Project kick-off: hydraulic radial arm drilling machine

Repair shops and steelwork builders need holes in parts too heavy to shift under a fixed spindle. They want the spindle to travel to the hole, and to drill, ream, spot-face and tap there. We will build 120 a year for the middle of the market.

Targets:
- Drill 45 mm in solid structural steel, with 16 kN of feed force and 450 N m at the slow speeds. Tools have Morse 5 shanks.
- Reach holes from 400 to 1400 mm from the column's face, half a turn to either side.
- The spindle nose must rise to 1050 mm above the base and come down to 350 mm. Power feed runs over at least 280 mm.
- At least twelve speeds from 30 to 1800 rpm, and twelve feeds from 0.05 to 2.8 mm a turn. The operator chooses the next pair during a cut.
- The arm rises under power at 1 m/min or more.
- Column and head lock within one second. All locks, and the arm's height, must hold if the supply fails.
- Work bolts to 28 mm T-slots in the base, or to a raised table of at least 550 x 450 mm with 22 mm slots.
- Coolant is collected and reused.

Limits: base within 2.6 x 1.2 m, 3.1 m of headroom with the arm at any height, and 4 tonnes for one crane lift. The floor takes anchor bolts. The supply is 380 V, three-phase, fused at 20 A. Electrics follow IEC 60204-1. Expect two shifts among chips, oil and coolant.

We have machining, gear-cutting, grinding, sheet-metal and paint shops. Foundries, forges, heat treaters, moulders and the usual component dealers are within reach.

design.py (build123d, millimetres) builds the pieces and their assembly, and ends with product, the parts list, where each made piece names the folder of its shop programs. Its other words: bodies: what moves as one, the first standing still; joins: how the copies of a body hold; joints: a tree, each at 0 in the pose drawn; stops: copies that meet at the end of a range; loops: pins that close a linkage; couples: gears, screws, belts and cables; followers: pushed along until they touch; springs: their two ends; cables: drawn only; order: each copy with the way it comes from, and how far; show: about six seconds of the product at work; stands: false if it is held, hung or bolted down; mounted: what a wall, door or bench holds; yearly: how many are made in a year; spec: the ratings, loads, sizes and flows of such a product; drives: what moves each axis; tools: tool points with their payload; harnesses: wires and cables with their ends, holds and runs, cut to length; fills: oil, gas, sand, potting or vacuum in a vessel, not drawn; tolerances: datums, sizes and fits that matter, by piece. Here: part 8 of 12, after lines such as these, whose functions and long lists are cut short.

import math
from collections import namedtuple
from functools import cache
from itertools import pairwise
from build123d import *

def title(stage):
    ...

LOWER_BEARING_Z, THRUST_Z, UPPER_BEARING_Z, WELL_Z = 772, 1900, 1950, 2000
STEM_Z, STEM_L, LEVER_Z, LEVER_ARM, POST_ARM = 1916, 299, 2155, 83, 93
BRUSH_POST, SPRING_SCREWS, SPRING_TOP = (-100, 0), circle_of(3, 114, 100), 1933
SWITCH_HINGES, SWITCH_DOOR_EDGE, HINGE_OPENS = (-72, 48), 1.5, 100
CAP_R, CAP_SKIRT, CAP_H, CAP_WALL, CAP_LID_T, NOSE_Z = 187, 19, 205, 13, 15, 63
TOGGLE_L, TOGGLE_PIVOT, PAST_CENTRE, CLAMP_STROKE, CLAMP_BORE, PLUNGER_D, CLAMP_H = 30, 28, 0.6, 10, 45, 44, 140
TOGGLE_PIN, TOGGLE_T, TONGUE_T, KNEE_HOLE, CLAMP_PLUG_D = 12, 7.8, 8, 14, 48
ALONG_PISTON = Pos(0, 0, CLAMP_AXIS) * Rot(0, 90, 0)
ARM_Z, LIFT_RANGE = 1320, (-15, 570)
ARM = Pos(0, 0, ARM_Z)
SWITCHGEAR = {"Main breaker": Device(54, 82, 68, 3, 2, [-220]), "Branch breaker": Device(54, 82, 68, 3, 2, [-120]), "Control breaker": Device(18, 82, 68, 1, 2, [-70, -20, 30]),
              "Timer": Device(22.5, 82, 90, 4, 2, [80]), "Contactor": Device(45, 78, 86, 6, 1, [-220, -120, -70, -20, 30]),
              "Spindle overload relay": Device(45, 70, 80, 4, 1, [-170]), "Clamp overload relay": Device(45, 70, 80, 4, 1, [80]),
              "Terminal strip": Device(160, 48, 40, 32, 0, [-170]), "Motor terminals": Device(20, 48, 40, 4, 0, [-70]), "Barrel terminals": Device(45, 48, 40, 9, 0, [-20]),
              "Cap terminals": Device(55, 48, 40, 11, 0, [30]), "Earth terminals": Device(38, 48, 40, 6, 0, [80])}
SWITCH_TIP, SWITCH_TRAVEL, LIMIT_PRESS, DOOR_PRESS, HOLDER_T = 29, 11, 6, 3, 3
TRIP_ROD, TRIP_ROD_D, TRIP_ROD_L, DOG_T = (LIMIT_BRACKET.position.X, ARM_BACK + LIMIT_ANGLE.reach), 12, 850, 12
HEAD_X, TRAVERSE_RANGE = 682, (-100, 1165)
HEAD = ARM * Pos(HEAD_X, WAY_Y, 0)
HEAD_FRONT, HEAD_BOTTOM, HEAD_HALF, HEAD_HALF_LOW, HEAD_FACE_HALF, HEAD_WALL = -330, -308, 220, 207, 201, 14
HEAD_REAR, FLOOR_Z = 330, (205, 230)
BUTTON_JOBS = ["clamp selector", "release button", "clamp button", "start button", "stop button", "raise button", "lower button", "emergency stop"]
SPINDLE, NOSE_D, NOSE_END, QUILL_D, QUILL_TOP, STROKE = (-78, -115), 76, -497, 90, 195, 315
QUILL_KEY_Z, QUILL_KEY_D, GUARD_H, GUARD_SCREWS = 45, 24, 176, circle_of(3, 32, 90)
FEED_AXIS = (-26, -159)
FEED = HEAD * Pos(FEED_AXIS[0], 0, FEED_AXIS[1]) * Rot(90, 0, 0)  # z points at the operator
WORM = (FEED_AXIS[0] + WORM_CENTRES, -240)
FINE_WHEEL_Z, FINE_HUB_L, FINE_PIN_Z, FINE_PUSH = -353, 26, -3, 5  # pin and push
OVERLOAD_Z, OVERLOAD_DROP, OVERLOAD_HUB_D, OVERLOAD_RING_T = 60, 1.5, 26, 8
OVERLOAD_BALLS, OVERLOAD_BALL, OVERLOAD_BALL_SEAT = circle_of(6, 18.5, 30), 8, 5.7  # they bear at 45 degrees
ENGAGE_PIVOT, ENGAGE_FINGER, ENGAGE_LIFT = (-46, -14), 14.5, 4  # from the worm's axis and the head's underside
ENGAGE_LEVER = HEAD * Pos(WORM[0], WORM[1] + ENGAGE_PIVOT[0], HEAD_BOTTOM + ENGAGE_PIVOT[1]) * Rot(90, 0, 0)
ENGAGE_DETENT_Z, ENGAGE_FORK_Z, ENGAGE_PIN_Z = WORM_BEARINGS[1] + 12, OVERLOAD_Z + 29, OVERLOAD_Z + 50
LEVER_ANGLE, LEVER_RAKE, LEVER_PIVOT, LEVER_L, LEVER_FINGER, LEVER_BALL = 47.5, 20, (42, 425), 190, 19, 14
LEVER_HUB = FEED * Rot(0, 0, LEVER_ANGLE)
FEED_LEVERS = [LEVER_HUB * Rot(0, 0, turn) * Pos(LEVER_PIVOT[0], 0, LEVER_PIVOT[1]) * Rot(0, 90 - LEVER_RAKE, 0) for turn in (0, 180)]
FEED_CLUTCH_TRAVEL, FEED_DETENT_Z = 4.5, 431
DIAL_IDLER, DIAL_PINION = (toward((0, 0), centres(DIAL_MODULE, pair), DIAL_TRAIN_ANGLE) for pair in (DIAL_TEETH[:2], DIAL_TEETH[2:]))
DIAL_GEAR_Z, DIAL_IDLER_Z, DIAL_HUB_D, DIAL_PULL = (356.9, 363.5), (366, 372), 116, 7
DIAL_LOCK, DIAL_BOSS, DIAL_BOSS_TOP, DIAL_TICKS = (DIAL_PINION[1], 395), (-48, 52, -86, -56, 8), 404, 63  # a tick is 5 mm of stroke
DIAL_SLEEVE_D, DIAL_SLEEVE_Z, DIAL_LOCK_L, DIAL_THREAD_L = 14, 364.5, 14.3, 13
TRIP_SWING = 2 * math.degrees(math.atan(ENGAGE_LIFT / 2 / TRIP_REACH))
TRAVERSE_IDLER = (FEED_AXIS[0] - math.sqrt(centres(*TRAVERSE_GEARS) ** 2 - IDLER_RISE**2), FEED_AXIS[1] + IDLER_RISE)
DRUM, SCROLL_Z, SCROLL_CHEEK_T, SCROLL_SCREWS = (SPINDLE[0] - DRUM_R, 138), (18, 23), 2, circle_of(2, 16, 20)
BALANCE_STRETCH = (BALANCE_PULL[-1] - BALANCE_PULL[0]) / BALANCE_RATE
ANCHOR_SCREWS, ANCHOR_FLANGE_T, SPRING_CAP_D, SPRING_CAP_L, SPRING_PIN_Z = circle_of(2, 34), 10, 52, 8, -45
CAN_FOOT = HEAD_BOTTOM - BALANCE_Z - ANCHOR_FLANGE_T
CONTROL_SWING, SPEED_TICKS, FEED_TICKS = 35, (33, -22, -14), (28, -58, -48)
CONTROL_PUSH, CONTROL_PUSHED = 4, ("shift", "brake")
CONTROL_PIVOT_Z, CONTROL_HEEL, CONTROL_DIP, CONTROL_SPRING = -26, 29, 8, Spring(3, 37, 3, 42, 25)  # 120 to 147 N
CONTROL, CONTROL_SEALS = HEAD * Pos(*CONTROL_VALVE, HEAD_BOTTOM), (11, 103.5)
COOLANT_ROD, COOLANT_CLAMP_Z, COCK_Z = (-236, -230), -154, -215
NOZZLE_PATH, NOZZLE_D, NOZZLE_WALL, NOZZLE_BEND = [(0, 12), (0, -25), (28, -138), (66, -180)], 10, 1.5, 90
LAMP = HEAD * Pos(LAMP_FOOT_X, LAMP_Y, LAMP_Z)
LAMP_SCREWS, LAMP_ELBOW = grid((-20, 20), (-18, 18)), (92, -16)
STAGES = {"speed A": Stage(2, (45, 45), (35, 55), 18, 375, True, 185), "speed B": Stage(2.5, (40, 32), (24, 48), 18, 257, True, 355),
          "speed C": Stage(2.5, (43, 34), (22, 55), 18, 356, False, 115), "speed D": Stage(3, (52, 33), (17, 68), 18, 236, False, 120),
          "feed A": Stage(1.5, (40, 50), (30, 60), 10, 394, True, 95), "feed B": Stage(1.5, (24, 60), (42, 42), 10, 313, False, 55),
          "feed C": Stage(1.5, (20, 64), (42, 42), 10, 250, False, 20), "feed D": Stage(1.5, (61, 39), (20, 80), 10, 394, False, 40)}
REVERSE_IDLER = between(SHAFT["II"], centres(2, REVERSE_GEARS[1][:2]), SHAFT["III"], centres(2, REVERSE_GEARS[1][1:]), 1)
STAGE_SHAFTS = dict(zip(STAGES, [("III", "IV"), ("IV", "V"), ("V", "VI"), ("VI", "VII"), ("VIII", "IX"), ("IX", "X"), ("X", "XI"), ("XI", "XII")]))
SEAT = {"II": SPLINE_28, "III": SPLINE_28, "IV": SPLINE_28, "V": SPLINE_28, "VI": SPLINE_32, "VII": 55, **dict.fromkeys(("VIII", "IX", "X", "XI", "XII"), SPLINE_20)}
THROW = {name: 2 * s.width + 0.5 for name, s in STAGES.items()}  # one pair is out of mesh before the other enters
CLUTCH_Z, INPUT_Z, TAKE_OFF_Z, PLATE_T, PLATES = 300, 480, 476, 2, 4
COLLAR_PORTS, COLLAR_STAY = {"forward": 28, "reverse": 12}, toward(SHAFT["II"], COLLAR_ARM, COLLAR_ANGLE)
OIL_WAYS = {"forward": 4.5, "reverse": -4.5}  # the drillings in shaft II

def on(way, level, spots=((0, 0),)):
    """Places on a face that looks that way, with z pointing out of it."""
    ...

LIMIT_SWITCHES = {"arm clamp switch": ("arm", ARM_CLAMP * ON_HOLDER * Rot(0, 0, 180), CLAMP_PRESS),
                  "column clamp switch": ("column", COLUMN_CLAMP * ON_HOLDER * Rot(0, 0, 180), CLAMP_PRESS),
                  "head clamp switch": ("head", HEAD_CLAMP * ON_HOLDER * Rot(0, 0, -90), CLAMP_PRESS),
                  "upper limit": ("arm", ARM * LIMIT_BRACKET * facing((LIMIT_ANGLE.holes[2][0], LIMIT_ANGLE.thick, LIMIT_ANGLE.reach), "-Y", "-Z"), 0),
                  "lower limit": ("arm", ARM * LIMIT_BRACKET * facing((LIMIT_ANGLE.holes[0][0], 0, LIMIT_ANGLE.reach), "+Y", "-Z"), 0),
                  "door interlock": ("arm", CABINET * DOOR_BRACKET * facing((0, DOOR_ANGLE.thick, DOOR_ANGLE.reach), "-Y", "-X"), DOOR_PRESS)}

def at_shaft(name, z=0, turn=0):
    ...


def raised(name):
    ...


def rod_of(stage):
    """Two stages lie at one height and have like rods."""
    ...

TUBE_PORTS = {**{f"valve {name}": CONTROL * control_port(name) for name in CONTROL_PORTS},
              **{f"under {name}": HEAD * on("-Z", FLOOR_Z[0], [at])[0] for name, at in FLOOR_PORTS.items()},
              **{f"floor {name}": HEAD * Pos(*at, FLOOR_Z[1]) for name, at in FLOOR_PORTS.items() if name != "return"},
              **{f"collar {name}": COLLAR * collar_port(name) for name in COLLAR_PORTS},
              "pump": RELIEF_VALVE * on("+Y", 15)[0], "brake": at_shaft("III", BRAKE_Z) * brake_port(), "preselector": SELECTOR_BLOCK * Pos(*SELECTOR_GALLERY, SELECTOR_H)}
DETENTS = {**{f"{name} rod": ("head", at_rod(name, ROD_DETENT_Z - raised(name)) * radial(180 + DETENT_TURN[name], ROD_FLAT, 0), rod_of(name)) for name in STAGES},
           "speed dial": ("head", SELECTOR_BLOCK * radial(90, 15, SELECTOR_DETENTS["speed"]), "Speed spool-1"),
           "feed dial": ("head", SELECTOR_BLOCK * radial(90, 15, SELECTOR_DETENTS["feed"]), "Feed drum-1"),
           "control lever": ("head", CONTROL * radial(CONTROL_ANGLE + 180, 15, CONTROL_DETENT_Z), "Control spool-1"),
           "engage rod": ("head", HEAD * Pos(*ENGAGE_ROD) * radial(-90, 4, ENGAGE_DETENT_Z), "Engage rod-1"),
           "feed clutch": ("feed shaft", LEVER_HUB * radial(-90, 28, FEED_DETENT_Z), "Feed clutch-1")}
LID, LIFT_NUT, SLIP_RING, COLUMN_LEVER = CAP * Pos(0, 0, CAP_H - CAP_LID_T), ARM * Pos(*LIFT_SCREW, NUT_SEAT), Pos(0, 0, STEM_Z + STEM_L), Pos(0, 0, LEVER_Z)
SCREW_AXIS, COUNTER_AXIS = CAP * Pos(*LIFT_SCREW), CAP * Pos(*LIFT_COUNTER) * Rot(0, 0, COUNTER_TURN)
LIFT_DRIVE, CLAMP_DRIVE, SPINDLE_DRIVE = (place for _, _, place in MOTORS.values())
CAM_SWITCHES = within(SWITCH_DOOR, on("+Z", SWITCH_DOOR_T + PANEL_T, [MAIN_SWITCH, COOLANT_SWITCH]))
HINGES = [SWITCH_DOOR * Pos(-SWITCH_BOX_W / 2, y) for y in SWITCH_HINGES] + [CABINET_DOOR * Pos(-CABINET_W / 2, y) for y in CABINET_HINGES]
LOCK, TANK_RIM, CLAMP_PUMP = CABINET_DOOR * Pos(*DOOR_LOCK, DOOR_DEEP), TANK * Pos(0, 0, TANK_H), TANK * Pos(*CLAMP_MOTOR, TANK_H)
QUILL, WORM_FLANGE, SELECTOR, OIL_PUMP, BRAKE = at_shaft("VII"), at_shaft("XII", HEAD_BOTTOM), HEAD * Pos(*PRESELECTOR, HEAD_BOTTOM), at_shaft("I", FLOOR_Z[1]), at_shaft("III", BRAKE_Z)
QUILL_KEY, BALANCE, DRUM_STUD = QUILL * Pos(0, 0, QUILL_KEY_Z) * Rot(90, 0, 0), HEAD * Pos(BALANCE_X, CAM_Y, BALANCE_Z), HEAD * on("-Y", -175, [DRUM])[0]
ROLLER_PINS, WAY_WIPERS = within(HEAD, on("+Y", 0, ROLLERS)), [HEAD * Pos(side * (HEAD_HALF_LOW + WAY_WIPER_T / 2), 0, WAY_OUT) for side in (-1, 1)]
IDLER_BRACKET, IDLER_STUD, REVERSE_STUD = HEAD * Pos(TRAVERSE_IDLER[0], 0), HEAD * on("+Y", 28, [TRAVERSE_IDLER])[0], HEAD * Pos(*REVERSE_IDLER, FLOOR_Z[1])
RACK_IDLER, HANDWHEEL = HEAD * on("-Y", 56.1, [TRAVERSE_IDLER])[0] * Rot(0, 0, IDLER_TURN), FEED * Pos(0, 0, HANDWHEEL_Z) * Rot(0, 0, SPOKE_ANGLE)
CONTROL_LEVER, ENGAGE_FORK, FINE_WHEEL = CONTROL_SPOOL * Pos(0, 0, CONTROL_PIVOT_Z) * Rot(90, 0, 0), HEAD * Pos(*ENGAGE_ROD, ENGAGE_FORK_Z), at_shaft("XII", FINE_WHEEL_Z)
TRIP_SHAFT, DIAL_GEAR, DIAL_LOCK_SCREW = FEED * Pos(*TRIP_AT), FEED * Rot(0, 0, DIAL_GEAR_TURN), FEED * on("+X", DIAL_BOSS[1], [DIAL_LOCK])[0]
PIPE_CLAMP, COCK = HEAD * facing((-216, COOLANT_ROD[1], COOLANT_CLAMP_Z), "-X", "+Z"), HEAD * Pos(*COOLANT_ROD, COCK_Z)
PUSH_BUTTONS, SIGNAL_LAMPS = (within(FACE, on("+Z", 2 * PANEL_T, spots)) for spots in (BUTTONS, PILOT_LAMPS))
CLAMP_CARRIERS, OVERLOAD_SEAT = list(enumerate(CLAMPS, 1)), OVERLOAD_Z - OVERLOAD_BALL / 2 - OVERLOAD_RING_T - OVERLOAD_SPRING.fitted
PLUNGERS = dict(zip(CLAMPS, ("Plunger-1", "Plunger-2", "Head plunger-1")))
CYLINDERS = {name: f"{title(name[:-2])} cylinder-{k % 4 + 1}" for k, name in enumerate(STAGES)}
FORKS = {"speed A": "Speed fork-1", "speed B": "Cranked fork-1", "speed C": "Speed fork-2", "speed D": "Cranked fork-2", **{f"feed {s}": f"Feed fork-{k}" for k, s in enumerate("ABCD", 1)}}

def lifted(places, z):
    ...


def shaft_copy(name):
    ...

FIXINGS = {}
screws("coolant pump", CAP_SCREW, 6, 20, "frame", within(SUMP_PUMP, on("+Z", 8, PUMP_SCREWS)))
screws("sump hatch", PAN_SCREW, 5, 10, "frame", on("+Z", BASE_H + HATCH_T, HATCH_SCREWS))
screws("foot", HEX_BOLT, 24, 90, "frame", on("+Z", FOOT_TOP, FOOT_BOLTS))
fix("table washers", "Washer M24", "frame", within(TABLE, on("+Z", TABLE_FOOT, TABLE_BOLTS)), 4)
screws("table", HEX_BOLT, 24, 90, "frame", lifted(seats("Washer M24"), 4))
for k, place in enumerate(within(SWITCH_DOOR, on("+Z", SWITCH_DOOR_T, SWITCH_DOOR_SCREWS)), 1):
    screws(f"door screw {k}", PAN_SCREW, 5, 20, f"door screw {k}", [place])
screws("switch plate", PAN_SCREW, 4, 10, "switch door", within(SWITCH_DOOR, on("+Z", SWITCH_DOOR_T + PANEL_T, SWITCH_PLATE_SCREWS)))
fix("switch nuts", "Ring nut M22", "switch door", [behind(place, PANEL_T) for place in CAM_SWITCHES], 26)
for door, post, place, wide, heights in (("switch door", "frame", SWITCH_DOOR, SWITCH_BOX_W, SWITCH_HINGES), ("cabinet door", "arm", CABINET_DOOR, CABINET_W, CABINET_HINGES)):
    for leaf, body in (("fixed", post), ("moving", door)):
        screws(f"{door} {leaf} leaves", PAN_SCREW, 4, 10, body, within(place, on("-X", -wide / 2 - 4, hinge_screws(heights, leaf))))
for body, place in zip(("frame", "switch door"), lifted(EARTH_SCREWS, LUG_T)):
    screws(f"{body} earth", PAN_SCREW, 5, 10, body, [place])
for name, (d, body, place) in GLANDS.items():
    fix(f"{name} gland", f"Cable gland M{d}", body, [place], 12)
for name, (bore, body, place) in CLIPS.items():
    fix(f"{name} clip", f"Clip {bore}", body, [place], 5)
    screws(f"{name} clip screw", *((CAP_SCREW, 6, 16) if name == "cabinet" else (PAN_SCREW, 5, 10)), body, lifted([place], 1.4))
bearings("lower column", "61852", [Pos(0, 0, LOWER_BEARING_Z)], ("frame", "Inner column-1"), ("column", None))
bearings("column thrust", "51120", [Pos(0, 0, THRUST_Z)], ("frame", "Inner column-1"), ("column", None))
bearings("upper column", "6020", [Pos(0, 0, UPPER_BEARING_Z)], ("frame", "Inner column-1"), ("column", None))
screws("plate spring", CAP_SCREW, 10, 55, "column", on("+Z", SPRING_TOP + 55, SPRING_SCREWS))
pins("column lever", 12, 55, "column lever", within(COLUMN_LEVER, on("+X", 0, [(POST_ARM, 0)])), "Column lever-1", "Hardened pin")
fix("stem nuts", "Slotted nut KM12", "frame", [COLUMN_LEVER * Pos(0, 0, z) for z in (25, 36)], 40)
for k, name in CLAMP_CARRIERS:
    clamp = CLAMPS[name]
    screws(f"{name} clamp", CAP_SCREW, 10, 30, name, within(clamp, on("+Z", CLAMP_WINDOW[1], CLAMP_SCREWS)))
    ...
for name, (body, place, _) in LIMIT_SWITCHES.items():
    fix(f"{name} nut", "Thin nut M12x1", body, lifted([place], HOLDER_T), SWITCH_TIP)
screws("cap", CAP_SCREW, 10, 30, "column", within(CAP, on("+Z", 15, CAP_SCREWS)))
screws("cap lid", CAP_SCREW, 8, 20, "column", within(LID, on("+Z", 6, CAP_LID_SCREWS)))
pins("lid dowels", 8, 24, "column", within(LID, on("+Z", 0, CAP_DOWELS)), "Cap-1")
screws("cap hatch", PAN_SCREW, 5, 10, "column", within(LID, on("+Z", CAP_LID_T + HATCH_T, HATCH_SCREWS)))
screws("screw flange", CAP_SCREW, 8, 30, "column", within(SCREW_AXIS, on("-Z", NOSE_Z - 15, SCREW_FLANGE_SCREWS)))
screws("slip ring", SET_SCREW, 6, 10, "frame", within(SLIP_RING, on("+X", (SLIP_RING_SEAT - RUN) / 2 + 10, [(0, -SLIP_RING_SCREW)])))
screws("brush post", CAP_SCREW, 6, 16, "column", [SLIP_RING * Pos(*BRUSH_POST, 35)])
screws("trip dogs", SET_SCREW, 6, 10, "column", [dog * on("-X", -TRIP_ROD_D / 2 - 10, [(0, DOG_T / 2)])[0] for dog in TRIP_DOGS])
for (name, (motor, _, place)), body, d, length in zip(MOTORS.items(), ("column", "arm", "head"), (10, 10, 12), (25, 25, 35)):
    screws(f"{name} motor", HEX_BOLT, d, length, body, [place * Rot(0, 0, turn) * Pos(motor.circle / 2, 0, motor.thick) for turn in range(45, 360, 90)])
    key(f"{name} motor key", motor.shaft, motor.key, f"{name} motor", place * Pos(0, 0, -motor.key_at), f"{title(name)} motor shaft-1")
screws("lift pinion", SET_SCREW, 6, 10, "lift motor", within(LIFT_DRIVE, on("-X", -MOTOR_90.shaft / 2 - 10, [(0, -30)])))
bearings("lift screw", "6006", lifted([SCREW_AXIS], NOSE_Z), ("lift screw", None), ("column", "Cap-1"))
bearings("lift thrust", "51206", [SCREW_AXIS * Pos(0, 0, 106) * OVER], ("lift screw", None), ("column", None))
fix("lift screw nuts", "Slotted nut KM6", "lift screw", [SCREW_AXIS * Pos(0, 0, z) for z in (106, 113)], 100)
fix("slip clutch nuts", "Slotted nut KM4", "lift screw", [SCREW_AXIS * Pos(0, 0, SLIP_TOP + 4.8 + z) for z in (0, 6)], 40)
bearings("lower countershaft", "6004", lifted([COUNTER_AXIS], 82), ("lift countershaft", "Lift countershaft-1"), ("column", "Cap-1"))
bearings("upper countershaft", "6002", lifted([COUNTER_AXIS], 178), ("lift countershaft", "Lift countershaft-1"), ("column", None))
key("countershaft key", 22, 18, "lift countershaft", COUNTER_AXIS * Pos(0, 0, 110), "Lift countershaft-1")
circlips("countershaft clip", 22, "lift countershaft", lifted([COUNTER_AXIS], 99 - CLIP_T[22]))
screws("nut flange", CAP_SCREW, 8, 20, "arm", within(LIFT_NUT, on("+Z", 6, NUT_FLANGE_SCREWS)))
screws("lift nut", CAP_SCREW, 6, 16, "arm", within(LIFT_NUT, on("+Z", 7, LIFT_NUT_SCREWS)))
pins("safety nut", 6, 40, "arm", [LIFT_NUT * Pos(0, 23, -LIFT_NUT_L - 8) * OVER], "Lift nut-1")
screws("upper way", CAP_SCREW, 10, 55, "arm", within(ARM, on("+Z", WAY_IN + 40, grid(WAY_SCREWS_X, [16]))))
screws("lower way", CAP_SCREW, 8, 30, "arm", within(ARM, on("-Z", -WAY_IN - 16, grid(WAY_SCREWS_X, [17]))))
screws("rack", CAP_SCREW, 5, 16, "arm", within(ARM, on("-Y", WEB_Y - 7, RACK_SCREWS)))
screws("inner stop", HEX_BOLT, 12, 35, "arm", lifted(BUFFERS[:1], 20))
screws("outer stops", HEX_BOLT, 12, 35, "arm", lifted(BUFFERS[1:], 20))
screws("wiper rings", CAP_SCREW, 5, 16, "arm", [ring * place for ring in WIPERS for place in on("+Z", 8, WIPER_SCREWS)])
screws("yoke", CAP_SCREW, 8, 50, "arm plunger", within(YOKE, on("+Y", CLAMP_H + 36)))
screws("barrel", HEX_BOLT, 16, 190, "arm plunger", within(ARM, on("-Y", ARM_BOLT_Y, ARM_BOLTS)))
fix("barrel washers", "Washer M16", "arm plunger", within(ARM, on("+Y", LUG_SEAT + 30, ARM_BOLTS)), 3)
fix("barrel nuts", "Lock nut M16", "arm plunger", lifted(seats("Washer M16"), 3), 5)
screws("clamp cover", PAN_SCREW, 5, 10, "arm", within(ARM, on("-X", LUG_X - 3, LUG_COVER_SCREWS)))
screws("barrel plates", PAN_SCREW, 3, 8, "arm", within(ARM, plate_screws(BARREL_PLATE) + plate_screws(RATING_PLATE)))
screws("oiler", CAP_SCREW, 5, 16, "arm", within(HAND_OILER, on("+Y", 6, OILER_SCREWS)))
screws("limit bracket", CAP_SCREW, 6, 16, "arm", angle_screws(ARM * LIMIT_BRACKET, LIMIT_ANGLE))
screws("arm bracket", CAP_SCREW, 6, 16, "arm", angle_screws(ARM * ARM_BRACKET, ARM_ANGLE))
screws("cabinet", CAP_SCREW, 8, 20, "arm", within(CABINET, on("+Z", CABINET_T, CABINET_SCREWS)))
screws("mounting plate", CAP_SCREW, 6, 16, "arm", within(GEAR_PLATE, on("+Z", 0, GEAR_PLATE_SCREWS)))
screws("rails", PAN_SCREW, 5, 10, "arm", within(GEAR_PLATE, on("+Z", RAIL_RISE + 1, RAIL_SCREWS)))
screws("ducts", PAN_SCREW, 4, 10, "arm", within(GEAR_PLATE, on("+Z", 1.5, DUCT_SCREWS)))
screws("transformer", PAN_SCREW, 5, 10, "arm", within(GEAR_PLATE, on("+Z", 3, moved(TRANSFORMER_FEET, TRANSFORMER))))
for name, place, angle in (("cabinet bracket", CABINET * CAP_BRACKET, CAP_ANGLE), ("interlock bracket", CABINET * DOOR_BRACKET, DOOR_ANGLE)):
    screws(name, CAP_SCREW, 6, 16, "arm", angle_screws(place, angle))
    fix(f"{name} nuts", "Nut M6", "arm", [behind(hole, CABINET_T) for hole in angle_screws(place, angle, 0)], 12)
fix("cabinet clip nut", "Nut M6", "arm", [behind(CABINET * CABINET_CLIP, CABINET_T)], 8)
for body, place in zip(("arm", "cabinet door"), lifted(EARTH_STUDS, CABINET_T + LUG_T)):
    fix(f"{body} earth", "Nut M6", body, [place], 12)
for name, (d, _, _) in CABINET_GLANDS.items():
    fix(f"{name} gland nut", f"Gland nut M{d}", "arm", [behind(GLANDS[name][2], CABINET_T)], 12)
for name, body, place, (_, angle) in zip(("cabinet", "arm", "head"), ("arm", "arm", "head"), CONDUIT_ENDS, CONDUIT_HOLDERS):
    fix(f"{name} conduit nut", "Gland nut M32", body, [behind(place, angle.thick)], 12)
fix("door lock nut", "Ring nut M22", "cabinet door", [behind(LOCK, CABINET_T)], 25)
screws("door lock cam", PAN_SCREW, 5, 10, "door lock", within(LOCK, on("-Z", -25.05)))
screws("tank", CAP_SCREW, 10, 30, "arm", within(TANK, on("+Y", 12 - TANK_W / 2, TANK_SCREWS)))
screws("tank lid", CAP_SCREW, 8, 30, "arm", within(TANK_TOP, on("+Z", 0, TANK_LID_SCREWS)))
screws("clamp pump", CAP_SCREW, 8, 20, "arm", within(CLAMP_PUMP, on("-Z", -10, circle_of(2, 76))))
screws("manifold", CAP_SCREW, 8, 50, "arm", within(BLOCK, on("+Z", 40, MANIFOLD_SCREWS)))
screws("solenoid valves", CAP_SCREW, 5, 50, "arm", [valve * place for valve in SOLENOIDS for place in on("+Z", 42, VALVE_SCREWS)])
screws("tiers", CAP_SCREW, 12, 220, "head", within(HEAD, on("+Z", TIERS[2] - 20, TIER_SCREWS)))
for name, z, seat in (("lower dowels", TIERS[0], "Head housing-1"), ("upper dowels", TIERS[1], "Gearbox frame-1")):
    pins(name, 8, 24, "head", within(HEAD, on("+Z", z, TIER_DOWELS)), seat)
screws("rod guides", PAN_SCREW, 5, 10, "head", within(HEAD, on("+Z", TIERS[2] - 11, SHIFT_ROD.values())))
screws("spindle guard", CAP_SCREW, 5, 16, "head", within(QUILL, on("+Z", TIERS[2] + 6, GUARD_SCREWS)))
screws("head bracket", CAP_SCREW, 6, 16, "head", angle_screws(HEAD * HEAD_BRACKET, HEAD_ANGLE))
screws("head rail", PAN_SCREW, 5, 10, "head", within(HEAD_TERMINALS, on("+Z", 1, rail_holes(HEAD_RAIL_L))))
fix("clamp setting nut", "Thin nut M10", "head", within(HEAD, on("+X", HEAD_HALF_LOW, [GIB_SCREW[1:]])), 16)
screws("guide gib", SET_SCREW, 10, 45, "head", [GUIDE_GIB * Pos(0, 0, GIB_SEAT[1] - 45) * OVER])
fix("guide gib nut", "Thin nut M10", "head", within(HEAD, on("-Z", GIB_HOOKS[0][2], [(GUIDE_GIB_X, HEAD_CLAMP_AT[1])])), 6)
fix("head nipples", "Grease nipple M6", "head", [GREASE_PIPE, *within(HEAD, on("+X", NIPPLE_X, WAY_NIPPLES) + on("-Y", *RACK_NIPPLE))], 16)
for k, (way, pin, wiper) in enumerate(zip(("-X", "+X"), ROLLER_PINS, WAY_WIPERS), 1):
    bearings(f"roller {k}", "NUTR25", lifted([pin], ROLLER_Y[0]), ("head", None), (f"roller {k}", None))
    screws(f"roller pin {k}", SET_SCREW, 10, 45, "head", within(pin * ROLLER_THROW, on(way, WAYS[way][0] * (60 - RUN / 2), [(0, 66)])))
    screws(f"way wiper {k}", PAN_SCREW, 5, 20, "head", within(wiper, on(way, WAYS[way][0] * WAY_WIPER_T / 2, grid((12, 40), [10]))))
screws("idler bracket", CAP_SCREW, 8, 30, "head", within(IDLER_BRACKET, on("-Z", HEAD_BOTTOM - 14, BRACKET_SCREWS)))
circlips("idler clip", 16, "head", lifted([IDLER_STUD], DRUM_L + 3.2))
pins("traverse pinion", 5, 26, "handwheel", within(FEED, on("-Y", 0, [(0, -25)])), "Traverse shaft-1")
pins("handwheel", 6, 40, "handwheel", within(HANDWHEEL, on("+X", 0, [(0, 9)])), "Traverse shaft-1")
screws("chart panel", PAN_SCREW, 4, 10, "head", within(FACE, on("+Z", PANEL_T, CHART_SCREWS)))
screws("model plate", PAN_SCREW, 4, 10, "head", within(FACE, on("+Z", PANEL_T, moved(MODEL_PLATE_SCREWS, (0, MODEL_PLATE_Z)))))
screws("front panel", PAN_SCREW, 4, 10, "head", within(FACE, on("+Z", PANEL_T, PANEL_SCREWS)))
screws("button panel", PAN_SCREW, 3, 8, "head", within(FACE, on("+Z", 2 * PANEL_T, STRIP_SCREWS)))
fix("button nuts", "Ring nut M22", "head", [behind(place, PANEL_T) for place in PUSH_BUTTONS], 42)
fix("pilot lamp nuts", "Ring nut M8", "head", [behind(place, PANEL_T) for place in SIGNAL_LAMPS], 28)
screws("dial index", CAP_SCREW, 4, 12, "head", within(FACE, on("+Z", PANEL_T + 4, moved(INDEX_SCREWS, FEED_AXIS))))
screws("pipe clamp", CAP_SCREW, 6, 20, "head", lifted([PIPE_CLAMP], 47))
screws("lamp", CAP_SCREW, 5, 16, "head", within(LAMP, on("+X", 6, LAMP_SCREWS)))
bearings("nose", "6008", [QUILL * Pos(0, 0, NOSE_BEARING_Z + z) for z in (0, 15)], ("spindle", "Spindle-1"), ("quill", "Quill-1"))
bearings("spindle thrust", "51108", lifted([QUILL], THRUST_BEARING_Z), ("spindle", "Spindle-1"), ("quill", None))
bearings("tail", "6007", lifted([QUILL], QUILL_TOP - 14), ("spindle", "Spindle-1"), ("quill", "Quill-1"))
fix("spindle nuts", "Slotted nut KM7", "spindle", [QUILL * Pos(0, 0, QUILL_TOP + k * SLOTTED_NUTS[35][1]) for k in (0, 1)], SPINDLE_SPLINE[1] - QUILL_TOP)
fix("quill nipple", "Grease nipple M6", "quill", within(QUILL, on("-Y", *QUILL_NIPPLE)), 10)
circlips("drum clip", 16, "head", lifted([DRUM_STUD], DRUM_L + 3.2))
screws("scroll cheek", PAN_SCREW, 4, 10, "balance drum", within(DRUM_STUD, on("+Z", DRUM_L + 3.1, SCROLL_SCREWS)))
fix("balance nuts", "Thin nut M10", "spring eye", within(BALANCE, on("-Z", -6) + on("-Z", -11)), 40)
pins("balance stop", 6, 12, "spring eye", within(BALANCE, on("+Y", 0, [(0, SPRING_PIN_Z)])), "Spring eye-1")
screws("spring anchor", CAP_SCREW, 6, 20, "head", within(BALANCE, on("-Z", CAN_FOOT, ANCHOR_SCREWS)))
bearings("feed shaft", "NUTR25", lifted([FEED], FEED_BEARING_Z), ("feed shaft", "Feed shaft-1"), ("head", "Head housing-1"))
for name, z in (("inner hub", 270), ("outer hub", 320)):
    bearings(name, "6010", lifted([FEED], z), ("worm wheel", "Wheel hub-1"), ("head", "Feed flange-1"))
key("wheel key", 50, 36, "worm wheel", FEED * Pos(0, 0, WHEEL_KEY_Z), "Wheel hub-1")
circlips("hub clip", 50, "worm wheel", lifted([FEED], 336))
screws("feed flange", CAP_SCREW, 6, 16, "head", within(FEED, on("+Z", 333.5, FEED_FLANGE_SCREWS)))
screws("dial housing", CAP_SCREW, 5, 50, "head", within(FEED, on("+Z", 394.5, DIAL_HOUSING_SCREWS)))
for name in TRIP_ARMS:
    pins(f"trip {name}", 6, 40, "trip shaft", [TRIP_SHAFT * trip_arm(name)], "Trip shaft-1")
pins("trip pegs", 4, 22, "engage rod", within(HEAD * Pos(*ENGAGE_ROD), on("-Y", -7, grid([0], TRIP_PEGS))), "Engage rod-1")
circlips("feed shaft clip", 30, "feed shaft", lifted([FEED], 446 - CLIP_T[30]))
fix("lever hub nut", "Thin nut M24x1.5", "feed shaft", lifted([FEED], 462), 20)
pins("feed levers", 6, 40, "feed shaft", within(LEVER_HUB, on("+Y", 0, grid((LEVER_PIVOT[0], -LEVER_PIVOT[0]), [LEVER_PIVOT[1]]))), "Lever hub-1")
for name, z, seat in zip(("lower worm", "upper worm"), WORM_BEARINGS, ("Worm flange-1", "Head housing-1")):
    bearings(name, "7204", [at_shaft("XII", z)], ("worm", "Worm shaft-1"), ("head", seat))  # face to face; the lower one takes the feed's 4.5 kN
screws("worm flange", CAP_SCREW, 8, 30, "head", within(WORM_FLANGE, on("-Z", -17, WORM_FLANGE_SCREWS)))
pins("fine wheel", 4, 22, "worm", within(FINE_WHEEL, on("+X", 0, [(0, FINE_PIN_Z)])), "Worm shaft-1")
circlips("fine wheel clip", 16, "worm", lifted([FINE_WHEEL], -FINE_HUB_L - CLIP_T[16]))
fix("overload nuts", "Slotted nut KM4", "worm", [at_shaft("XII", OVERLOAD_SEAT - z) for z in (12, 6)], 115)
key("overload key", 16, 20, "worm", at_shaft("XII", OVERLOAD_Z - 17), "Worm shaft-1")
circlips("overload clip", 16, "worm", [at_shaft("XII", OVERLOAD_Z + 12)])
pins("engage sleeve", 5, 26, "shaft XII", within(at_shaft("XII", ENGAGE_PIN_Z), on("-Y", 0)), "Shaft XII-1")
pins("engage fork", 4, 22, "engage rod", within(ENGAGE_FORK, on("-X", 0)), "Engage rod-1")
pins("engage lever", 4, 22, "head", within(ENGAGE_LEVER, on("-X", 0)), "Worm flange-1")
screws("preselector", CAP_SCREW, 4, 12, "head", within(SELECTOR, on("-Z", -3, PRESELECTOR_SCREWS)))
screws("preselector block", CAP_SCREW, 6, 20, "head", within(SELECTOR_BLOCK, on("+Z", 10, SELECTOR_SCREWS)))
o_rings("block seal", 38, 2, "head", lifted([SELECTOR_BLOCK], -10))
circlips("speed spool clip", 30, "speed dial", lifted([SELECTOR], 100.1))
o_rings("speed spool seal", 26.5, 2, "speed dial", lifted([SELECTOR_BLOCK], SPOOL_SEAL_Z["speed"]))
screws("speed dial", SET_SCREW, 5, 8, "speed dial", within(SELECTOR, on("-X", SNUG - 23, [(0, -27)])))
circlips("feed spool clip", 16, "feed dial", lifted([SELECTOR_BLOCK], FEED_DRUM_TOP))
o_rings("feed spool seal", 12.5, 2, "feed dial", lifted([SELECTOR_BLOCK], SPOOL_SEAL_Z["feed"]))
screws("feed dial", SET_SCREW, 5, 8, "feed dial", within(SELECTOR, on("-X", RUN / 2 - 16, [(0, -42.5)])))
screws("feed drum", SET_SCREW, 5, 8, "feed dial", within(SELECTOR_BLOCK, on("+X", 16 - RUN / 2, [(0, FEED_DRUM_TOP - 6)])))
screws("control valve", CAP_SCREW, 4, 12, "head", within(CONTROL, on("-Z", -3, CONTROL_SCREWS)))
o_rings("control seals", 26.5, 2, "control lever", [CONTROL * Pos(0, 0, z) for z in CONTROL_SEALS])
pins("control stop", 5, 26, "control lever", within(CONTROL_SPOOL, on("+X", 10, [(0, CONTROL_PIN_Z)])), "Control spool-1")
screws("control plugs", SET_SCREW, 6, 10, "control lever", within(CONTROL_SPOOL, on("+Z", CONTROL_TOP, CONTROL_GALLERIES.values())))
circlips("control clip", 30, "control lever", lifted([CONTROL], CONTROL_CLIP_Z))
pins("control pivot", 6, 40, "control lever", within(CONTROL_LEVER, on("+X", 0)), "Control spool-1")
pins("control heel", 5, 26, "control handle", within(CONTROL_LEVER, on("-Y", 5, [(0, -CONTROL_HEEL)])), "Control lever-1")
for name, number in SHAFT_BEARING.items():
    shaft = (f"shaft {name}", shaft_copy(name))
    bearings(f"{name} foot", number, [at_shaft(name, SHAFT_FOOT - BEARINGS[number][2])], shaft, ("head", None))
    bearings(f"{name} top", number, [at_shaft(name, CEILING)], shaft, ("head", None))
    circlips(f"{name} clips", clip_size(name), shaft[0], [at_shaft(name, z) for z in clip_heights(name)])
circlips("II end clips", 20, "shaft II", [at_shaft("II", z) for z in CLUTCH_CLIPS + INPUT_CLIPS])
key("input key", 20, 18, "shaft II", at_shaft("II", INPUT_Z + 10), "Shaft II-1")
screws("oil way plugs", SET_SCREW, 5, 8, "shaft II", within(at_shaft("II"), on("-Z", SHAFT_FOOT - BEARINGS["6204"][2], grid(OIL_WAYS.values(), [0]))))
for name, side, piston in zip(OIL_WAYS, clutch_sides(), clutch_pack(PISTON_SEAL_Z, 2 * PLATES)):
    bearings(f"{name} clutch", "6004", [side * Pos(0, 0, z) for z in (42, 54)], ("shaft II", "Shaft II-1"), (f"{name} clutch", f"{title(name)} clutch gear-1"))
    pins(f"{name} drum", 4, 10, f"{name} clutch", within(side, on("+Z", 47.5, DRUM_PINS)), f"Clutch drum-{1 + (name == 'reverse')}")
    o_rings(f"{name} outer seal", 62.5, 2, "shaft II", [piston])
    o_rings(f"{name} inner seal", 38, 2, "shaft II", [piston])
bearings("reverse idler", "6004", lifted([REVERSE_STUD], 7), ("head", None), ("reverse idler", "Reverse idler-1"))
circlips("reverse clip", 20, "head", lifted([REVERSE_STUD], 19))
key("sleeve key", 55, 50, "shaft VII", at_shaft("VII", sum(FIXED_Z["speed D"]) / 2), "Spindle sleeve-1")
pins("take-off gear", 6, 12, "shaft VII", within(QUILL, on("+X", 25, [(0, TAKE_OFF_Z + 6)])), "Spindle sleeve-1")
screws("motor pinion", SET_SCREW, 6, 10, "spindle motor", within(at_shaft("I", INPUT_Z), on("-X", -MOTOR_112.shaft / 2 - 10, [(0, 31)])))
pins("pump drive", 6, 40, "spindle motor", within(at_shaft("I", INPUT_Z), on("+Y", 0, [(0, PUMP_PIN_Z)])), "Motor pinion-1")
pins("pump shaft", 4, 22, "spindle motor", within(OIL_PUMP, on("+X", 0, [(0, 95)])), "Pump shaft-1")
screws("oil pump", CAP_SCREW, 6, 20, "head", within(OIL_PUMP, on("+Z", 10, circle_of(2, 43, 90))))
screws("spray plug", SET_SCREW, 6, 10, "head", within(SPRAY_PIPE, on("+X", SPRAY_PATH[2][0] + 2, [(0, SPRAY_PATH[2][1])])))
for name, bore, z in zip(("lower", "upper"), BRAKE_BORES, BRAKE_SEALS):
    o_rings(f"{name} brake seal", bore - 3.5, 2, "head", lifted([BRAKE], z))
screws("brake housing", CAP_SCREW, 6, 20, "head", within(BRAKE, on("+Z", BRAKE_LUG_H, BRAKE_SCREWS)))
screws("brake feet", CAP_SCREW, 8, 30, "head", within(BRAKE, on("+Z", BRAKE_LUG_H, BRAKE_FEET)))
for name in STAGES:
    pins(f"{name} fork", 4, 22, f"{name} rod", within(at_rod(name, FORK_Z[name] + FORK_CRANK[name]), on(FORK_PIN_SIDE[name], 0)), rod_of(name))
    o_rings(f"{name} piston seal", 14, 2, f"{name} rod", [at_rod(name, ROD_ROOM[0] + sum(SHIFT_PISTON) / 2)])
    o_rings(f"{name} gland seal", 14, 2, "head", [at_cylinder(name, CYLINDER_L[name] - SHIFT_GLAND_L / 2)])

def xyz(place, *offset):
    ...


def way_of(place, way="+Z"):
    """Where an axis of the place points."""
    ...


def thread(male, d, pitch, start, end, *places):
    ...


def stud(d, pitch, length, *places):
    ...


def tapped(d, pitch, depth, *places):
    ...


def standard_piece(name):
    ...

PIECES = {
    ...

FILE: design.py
    **{fixing.piece: standard_piece(fixing.piece) for fixing in FIXINGS.values()},
}
for name, threads in {  # where two made pieces screw together
    "Inner column": thread(False, 60, 2, 1976, STEM_Z + 5), "Clamp stem": thread(True, 60, 2, 0, 62) + thread(True, 60, 2, 254, STEM_L),
    "Outer column": tapped(16, 2, 32, Pos(0, POST_ARM, WELL_Z)) + tapped(10, 1.5, 17, Pos(*BRUSH_POST, WELL_Z)), "Lever post": stud(16, 2, 28), "Brush post": stud(10, 1.5, 15),
    "Clamp body": thread(False, CLAMP_PLUG_D, 1.5, 86, 75, ALONG_PISTON), "Clamp plug": thread(True, CLAMP_PLUG_D, 1.5, 0, 11),
    "Cap": tapped(10, 1.5, 19, *on("-Z", NOSE_Z, [TRIP_ROD])), "Trip rod": thread(True, 10, 1.5, 0, 16),
    "Head housing": tapped(12, 1.75, 18, Pos(*REVERSE_IDLER, FLOOR_Z[1]), *on("-Y", -175, [DRUM]), *on("-X", -216, [(COOLANT_ROD[1], COOLANT_CLAMP_Z)])) + tapped(8, 1.25, 15, Pos(*COLLAR_STAY, FLOOR_Z[1])),
    **dict.fromkeys(("Reverse stud", "Idler stud"), stud(12, 1.75, 16)), "Pipe clamp": stud(12, 1.75, 14), "Collar stay": stud(8, 1.25, 13),
    "Idler bracket": tapped(12, 1.75, 28, *on("+Y", 28, [(0, TRAVERSE_IDLER[1])])), "Quill": tapped(20, 1.5, 21.5, *on("-Y", -43, [(0, QUILL_KEY_Z)])), "Quill key": thread(True, 20, 1.5, 22, 43),
    "Spring anchor": thread(False, SPRING_CAP_D, 1, CAN_FOOT, CAN_FOOT + SPRING_CAP_L), "Spring cap": thread(True, SPRING_CAP_D, 1, 2, SPRING_CAP_L),
    "Dial pinion": stud(8, 1.25, DIAL_THREAD_L, Pos(0, 0, DIAL_BOSS_TOP + 10)), "Dial nut": thread(False, 8, 1.25, 0, 12),
    "Dial housing": tapped(8, 1.25, 13, *on("+X", DIAL_BOSS[1], [DIAL_LOCK])), "Dial lock screw": stud(8, 1.25, DIAL_LOCK_L - 2), "Coolant nozzle": thread(True, NOZZLE_D, 1, 0, NOZZLE_PATH[0][1]),
}.items():
    PIECES[name]["threads"] = threads


# ================================================================ what moves as one, and what is joined
def one(*names):
    return [f"{name}-1" for name in names]


def several(name, count, first=1):
    return [f"{name}-{k}" for k in range(first, first + count)]


SWITCHGEAR_COPIES = {copy: device.rail for name, device in SWITCHGEAR.items() for copy in several(name, len(device.xs))}
BUTTON_BODIES = ["Selector switch-1", *several("Push button", 3), "Stop button-1", *several("Push button", 2, 4), "Emergency stop-1"]
BUTTON_CAPS = ["Selector knob-1", *several("Push button cap", 3), "Stop button cap-1", *several("Push button cap", 2, 4), "Emergency stop cap-1"]
FITTINGS = dict(zip(TUBE_PORTS, several("Tube fitting", len(TUBE_PORTS))))
BODIES = {
    "frame": one("Base", "Inner column"),
    "switch door": one("Switch door", "Switch plate", "Main switch", "Coolant switch") + several("Contact block", 2) + several("Hinge door leaf", 2),
    "main switch": one("Main switch knob"), "coolant switch": one("Coolant switch knob"),
    "column": one("Outer column", "Oil band", "Plate spring", "Lever post", "Brush post", "Slip ring brushes", "Cap", "Cap lid", "Screw flange", "Shaft seal", "Lift motor case", "Trip rod",
                  "Sight glass", "Filler plug", "Drain plug", "Conduit gland") + several("Trip dog", 2) + several("Union", 2, 11) + ["Hatch-2"],
    "column lever": one("Column lever", "Thrust button"),
    "lift screw": one("Lift screw", "Lift gear", "Disc spring pack") + several("Friction disc", 2) + several("Slip plate", 2),
    "lift countershaft": one("Lift countershaft", "Lift counter gear"), "lift motor": one("Lift motor shaft", "Lift pinion"),
    "arm": [*one("Arm", "Upper way", "Lower way", "Rack", "Lift nut", "Safety nut", "Nut flange", "Clamp cover", "Name plate", "Rating plate", "Hand oiler", "Limit bracket", "Arm conduit bracket",
                 "Cabinet", "Cabinet conduit bracket", "Interlock bracket", "Earth stud", "Mounting plate", "Riser duct", "Transformer",
                 "Oil tank", "Tank gasket", "Tank lid", "Clamp pump case", "Clamp motor case", "Clamp pipe", "Release pipe", "Manifold"),
            *several("Stop sleeve", 3), *several("Column wiper felt", 2), *several("Wiper ring", 2), *several("Access plug", 3), *several("Oil elbow", 2), *several("Hose elbow", 2),
            *several("Conduit gland", 2, 2), *several("Cabinet end", 2), *several("Hinge pin leaf", 2, 3), *several("Standoff", 4), *several("Rail post", 6), *several("Cabinet rail", 3),
            *several("Duct", 3), *SWITCHGEAR_COPIES, *several("Union", 10), *several("Solenoid valve", 3), *several("Clamp relief valve", 2), *several("Manifold plug", 6),
            "Sight glass-2", "Filler plug-2", "Drain plug-2"],
    "clamp motor": one("Clamp motor shaft", "Clamp pump rotor"),
    "cabinet door": [*one("Cabinet door", "Cabinet seal", "Door lock"), "Earth stud-2", *several("Hinge door leaf", 2, 3)], "door lock": one("Door lock knob", "Door lock cam"),
    "head": [*one("Head housing", "Gearbox frame", "Gearbox cover", "Spindle guard", "Head conduit bracket", "Head rail", "Head terminals", "Idler bracket", "Idler stud", "Model plate", "Chart panel",
                  "Front panel", "Button panel", "Pipe clamp", "Coolant rod", "Coolant cock", "Coolant nozzle", "Nozzle tip", "Lamp arm", "Spring anchor", "Balance spring", "Feed flange",
                  "Dial housing", "Dial idler pin", "Dial index", "Worm flange", "Preselector body", "Preselector block", "Control valve body", "Spindle motor case",
                  "Oil pump case", "Suction strainer", "Head relief valve", "Spray pipe", "Oil collar", "Collar stay", "Reverse stud", "Brake base", "Brake housing", "Brake piston", "Brake spring",
                  "Stand pipe", "Floor seal", "Grease pipe", "Spring cap", "Gib screw", "Control spring"), "Clamp gib-2", "Idler stud-2",
             *several("Roller pin", 2), *several("Way wiper", 2), *several("Hose elbow", 2, 3), *BUTTON_BODIES, *several("Pilot lamp", 3), *FITTINGS.values(), *CYLINDERS.values(),
             *several("Shift gland", 8), *several("Rod guide", 8), *several("Outer clutch plate", 4, 9), "Union-13", "Sight glass-3", "Filler plug-3", "Drain plug-3", "Conduit gland-4"],
    "rack idler": one("Traverse idler"), "handwheel": one("Handwheel", "Traverse shaft", "Traverse pinion"),
    **{job: [cap] for job, cap in zip(BUTTON_JOBS, BUTTON_CAPS)}, "coolant cock": one("Coolant cock plug"), "lamp": one("Lamp shade"),
    "quill": one("Quill", "Quill key", "Nose seal"), "spindle": one("Spindle", "Spindle spacer"),
    "balance drum": one("Balance drum", "Scroll cheek"), "spring eye": one("Spring eye", "Spring seat"),
    "feed shaft": one("Feed shaft", "Lever hub"), "feed clutch": one("Feed clutch"), **{f"feed lever {k}": [f"Feed lever-{k}", f"Feed knob-{k}"] for k in (1, 2)},
    "dial idler": one("Dial idler"), "dial pinion": one("Dial pinion", "Dial sleeve", "Dial nut"), "dial lock": one("Dial lock screw"), "depth dial": one("Depth dial", "Dial gear"), "trip shaft": one("Trip shaft"),
    "worm wheel": one("Wheel hub", "Worm wheel"), "worm": one("Worm shaft", "Overload spring", "Overload lower half"), "fine feed wheel": one("Fine feed wheel"),
    "overload slip": ["Overload ring-1", *several("Overload ball", len(OVERLOAD_BALLS))], "overload": one("Overload upper half"),
    "engage sleeve": one("Engage sleeve"), "engage rod": one("Engage rod", "Engage fork"), "engage lever": one("Engage lever", "Engage knob"),
    "speed dial": one("Speed spool", "Speed dial"), "feed dial": one("Feed spool", "Feed dial", "Feed drum"), "control lever": one("Control spool"), "control handle": one("Control lever", "Control knob"),
    "spindle motor": one("Spindle motor shaft", "Motor pinion", "Pump shaft", "Oil pump rotor"),
    **{f"shaft {name}": [shaft_copy(name)] for name in SEAT},
    "forward clutch": ["Forward clutch gear-1", "Clutch drum-1", *several("Outer clutch plate", PLATES)],
    "reverse clutch": ["Reverse clutch gear-1", "Clutch drum-2", *several("Outer clutch plate", PLATES, PLATES + 1)], "reverse idler": one("Reverse idler"),
}
BODIES["shaft II"] += one("Input gear", "Clutch body") + several("Clutch piston", 2) + several("Inner clutch plate", 8) + several("Wave washer", 8) + several("Clutch backing plate", 2)
BODIES["shaft III"] += [*one("Forward gear", "Reverse gear"), *several("Inner clutch plate", 3, 9), "Clutch backing plate-3"]
BODIES["shaft VII"] += one("Take-off gear", "Oil thrower")
BODIES["shaft VIII"] += one("Feed input gear")
for name, (_, driven) in STAGE_SHAFTS.items():
    BODIES[f"shaft {driven}"] += one(f"{title(name)} double gear")
    BODIES |= {f"{name} cluster": one(f"{title(name)} cluster"), f"{name} rod": [rod_of(name), FORKS[name]]}
for (k, name), lifts in zip(CLAMP_CARRIERS, (one("Clamp yoke"), [], one("Clamp gib"))):
    BODIES[name] += [f"{piece}-{k}" for piece in ("Clamp body", "Toggle seat", "Plug seal", "Clamp plug", "Switch holder")]
    BODIES |= {f"{name} clamp piston": [f"Clamp piston-{k}"], f"{name} lower toggles": several("Toggle", 2, 4 * k - 3), f"{name} upper toggles": several("Toggle", 2, 4 * k - 1),
               f"{name} plunger": [PLUNGERS[name], *lifts]}
for k, (name, (body, _, _)) in enumerate(LIMIT_SWITCHES.items(), 1):
    BODIES[body].append(f"Limit switch-{k}")
    BODIES[name] = [f"Limit switch plunger-{k}"]
for k, (name, (body, _, _)) in enumerate(DETENTS.items(), 1):
    BODIES[body].append(f"Detent-{k}")
    BODIES[f"{name} detent"] = [f"Detent ball-{k}"]
for fixing in FIXINGS.values():
    BODIES.setdefault(fixing.body, []).extend(fixing.copies)

JOINS = [
    *([copy, fixing.seat, "press"] for fixing in FIXINGS.values() if fixing.seat for copy in fixing.copies),
    *([copy, "Base-1", "rests"] for copy in ("Sump lid-1", *several("Strainer", 2))),
    ["Switch door seal-1", "Inner column-1", "glue"], ["Contact block-1", "Main switch-1", "snap"], ["Contact block-2", "Coolant switch-1", "snap"],
    ["Oil band-1", "Outer column-1", "press"], ["Thrust button-1", "Column lever-1", "press"], ["Shaft seal-1", "Screw flange-1", "press"],
    *([FIXINGS[f"{name} {pin}"].copies[0], f"Toggle-{4 * k - back}", "press"] for k, name in CLAMP_CARRIERS for pin, back in (("knee", 2), ("top pin", 0))),
    *([copy, "Cabinet-1", "weld"] for copy in several("Cabinet end", 2)), *([copy, "Cabinet-1", "press"] for copy in ("Earth stud-1", *several("Standoff", 4))),
    ["Earth stud-2", "Cabinet door-1", "press"], ["Cabinet seal-1", "Cabinet door-1", "glue"], *([f"Friction disc-{k}", f"Slip plate-{k}", "glue"] for k in (1, 2)),
    *([copy, f"Cabinet rail-{rail + 1}", "snap"] for copy, rail in SWITCHGEAR_COPIES.items()), ["Head terminals-1", "Head rail-1", "snap"],
    *([pipe, f"Union-{k}", "crimp"] for pipe, unions in (("Clamp pipe-1", (1, 3)), ("Release pipe-1", (2, 4)), ("Spray pipe-1", [13])) for k in unions),  # cutting rings under nuts
    ["Nozzle tip-1", "Coolant nozzle-1", "solder"], ["Dial gear-1", "Depth dial-1", "press"], ["Floor seal-1", "Head housing-1", "press"], ["Dial idler pin-1", "Dial housing-1", "press"],
    *([copy, seat, "glue"] for use, seat in (("oil way plugs", "Shaft II-1"), ("control plugs", "Control spool-1"), ("spray plug", "Spray pipe-1")) for copy in FIXINGS[use].copies),  # thread sealant
    ["Clamp gib-1", "Head plunger-1", "rests"], ["Clamp gib-2", *FIXINGS["guide gib"].copies, "rests"], ["Spring seat-1", FIXINGS["balance nuts"].copies[0], "rests"],
    *([washer, plate, "rests"] for washer, plate in zip(several("Wave washer", 8), [*several("Inner clutch plate", 4), *several("Inner clutch plate", 3, 6), "Clutch backing plate-2"])),
    ["Grease pipe-1", "Head housing-1", "glue"], ["Nose seal-1", "Quill-1", "press"], ["Oil thrower-1", "Spindle sleeve-1", "press"],
    ["Worm wheel-1", "Wheel hub-1", "press"], ["Clutch drum-1", "Forward clutch gear-1", "press"], ["Clutch drum-2", "Reverse clutch gear-1", "press"], ["Stand pipe-1", "Head housing-1", "press"],
    *([copy, seat, "press"] for k, cylinder in enumerate(CYLINDERS.values(), 1) for copy, seat in ((cylinder, "Head housing-1"), (f"Shift gland-{k}", cylinder))),
]


# ================================================================ joints, gearing and drives
def joint(kind, name, carrier, place, travel=None, way="+Z", moves=None, **more):
    return {"name": name, "type": kind, "on": carrier, "moves": moves or name, "at": xyz(place), "axis": way_of(place, way), **({"range": list(travel)} if travel else {}), **more}


def hinge(*words, **more):
    return joint("hinge", *words, **more)


def slide(*words, **more):
    return joint("slide", *words, **more)


def stop(name, at, moving, fixed):
    return {"joint": name, "at": at, "between": [moving, fixed]}


def couple(follows, drive, ratio, follower, driver, **more):
    return {"follows": follows, "drive": drive, "ratio": ratio, "between": [follower, driver], **more}


def gears(follows, drive, teeth, follower, driver):
    """teeth: those of the follower, then of the driver."""
    return couple(follows, drive, -teeth[1] / teeth[0], *one(follower, driver))


def follower(name, moving, cam, toward=0):
    return {"joint": name, "between": [moving, cam], **({"toward": toward} if toward else {"pushed": True})}


def in_mesh(name):
    return STAGES[name].lower if STAGES[name].raised else STAGES[name].upper


def shift_range(name):
    return (-raised(name), THROW[name] - raised(name))


SWING, BUTTON_TRAVEL, DETENT_TRAVEL, DOOR_SCREW_TURNS, DIAL_LOCK_TURNS = 180, 4, 1.2, 26 * 360, 12 * 360
LEVER_TILT = math.degrees(math.asin(math.sin(math.radians(LEVER_RAKE)) + FEED_CLUTCH_TRAVEL / LEVER_FINGER)) - LEVER_RAKE
ENGAGE_TILT = math.degrees(math.asin(ENGAGE_LIFT / ENGAGE_FINGER))
JOINTS = [
    # The swing has no stops: only the coolant hose keeps the arm from going round and round
    hinge("swing", "frame", Pos(0, 0, LOWER_BEARING_Z), (-SWING, SWING), moves="column", after={"column clamp": CLAMP_STROKE}, holds_by=one("Outer column", "Inner column")),
    slide("lift", "column", ARM, LIFT_RANGE, moves="arm", after={"arm clamp": CLAMP_STROKE}),  # between its limit switches
    slide("traverse", "arm", HEAD, TRAVERSE_RANGE, "+X", "head", after={"head clamp": CLAMP_STROKE}, holds_by=one("Clamp gib", "Lower way")),
    slide("quill", "head", QUILL, (0, STROKE), "-Z", holds_by=["Balance drum-1", "Idler stud-2"]),  # balanced, it stays by the friction of the drum, which both ropes press on its stud
    hinge("spindle", "quill", QUILL),

    *(joint("screw", f"door screw {k}", "frame", FIXINGS[f"door screw {k}"].places[0], (0, DOOR_SCREW_TURNS), pitch=0.8, comes_out=True) for k in (1, 2)),
    # Screws and lock hold the two doors shut; open, they swing freely.
    hinge("switch door", "frame", HINGES[0] * Pos(-6.5, 0), (0, HINGE_OPENS), "-Y", after={f"door screw {k}": DOOR_SCREW_TURNS for k in (1, 2)}, holds_by="hand"),
    *(hinge(name.lower(), "switch door", place, (-90, 0), holds_by=one(f"{name} knob", name)) for name, place in zip(("Main switch", "Coolant switch"), CAM_SWITCHES)),
    hinge("cabinet door", "arm", HINGES[2] * Pos(-6.5, 0), (0, HINGE_OPENS), "-Y", after={"door lock": 90}, holds_by="hand"),
    hinge("door lock", "cabinet door", LOCK, (0, 90), holds_by=one("Door lock knob", "Door lock")),
    hinge("column lever", "column", COLUMN_LEVER * Pos(0, POST_ARM), (-0.02, 1), "+X"),
    hinge("lift screw", "column", SCREW_AXIS * Pos(0, 0, NOSE_Z)), hinge("lift countershaft", "column", COUNTER_AXIS * Pos(0, 0, 135)), hinge("lift motor", "column", LIFT_DRIVE),
    hinge("clamp motor", "arm", CLAMP_DRIVE),
    *(slide(name, body, place, (pressed - SWITCH_TRAVEL, pressed)) for name, (body, place, pressed) in LIMIT_SWITCHES.items()),

    *(hinge(f"roller {k}", "head", place) for k, place in enumerate(lifted(ROLLER_PINS, 13.5), 1)),  # they roll on the upper way as the head travels
    hinge("rack idler", "head", RACK_IDLER), hinge("handwheel", "head", HANDWHEEL),
    hinge(BUTTON_JOBS[0], "head", PUSH_BUTTONS[0], (-45, 45), holds_by=one("Selector knob", "Selector switch")),
    *(slide(job, "head", place, (0, BUTTON_TRAVEL), "-Z") for job, place in zip(BUTTON_JOBS[1:], PUSH_BUTTONS[1:])),  # the emergency stop also latches, and turns to let go
    hinge("coolant cock", "head", COCK * Pos(0, 0, -27), (0, 90), "-Y", holds_by=one("Coolant cock plug", "Coolant cock")),
    hinge("lamp", "head", LAMP * on("+Y", 0, [LAMP_ELBOW])[0], (-20, 20), holds_by=one("Lamp shade", "Lamp arm")),
    hinge("balance drum", "head", DRUM_STUD), slide("spring eye", "head", BALANCE, (0, BALANCE_STRETCH)),
    hinge("feed shaft", "head", FEED), slide("feed clutch", "feed shaft", LEVER_HUB * Pos(0, 0, 400), (-FEED_CLUTCH_TRAVEL, 0), holds_by=["Feed clutch-1", "Detent ball-13"]),
    *(hinge(f"feed lever {k}", "feed shaft", place, (0, LEVER_TILT), "-Y") for k, place in enumerate(FEED_LEVERS, 1)),
    hinge("dial idler", "head", FEED * Pos(*DIAL_IDLER, DIAL_IDLER_Z[0])),
    joint("turn-slide", "dial pinion", "head", FEED * Pos(*DIAL_PINION, DIAL_IDLER_Z[0]), (0, DIAL_PULL), after={"dial lock": 2 * 360}, holds_by=one("Dial lock screw", "Dial sleeve")),
    joint("screw", "dial lock", "head", DIAL_LOCK_SCREW, (0, DIAL_LOCK_TURNS), pitch=1.25, comes_out=True),
    hinge("depth dial", "head", FEED * Pos(0, 0, DIAL_GEAR_Z[0])), hinge("trip shaft", "head", TRIP_SHAFT * Pos(0, 0, -HEAD_FRONT), (0, TRIP_SWING), holds_by=["Engage rod-1", "Detent ball-12"]),
    hinge("worm wheel", "head", FEED * Pos(0, 0, -WORM[1])), hinge("worm", "head", at_shaft("XII", FEED_AXIS[1])),
    joint("turn-slide", "fine feed wheel", "worm", FINE_WHEEL * Pos(0, 0, -FINE_HUB_L / 2), (0, FINE_PUSH), holds_by="hand"),
    slide("overload slip", "worm", at_shaft("XII", OVERLOAD_Z), (-OVERLOAD_DROP, 0)), hinge("overload", "head", at_shaft("XII", OVERLOAD_Z)),
    slide("engage sleeve", "shaft XII", at_shaft("XII", ENGAGE_FORK_Z), (0, ENGAGE_LIFT)),
    slide("engage rod", "head", ENGAGE_FORK, (0, ENGAGE_LIFT), holds_by=["Engage rod-1", "Detent ball-12"]), hinge("engage lever", "head", ENGAGE_LEVER, (0, ENGAGE_TILT), "+X"),

    hinge("speed dial", "head", SELECTOR, holds_by=["Speed spool-1", "Detent ball-9"]), hinge("feed dial", "head", SELECTOR, holds_by=["Feed drum-1", "Detent ball-10"]),
    joint("turn-slide", "control lever", "head", CONTROL, range={"turn": [-CONTROL_SWING, CONTROL_SWING], "slide": [-CONTROL_PUSH, 0]}, holds_by=["Control spool-1", "Detent ball-11"]),
    hinge("control handle", "control lever", CONTROL_LEVER, (0, CONTROL_DIP), "+X"),
    *(slide(f"{name} detent", body, place, (0, DETENT_TRAVEL)) for name, (body, place, _) in DETENTS.items()),
    hinge("spindle motor", "head", SPINDLE_DRIVE), *(hinge(f"shaft {name}", "head", at_shaft(name, CLUTCH_Z)) for name in SEAT),
    *(hinge(f"{name} clutch", "head", at_shaft("II", CLUTCH_Z)) for name in OIL_WAYS), hinge("reverse idler", "head", REVERSE_STUD),
]
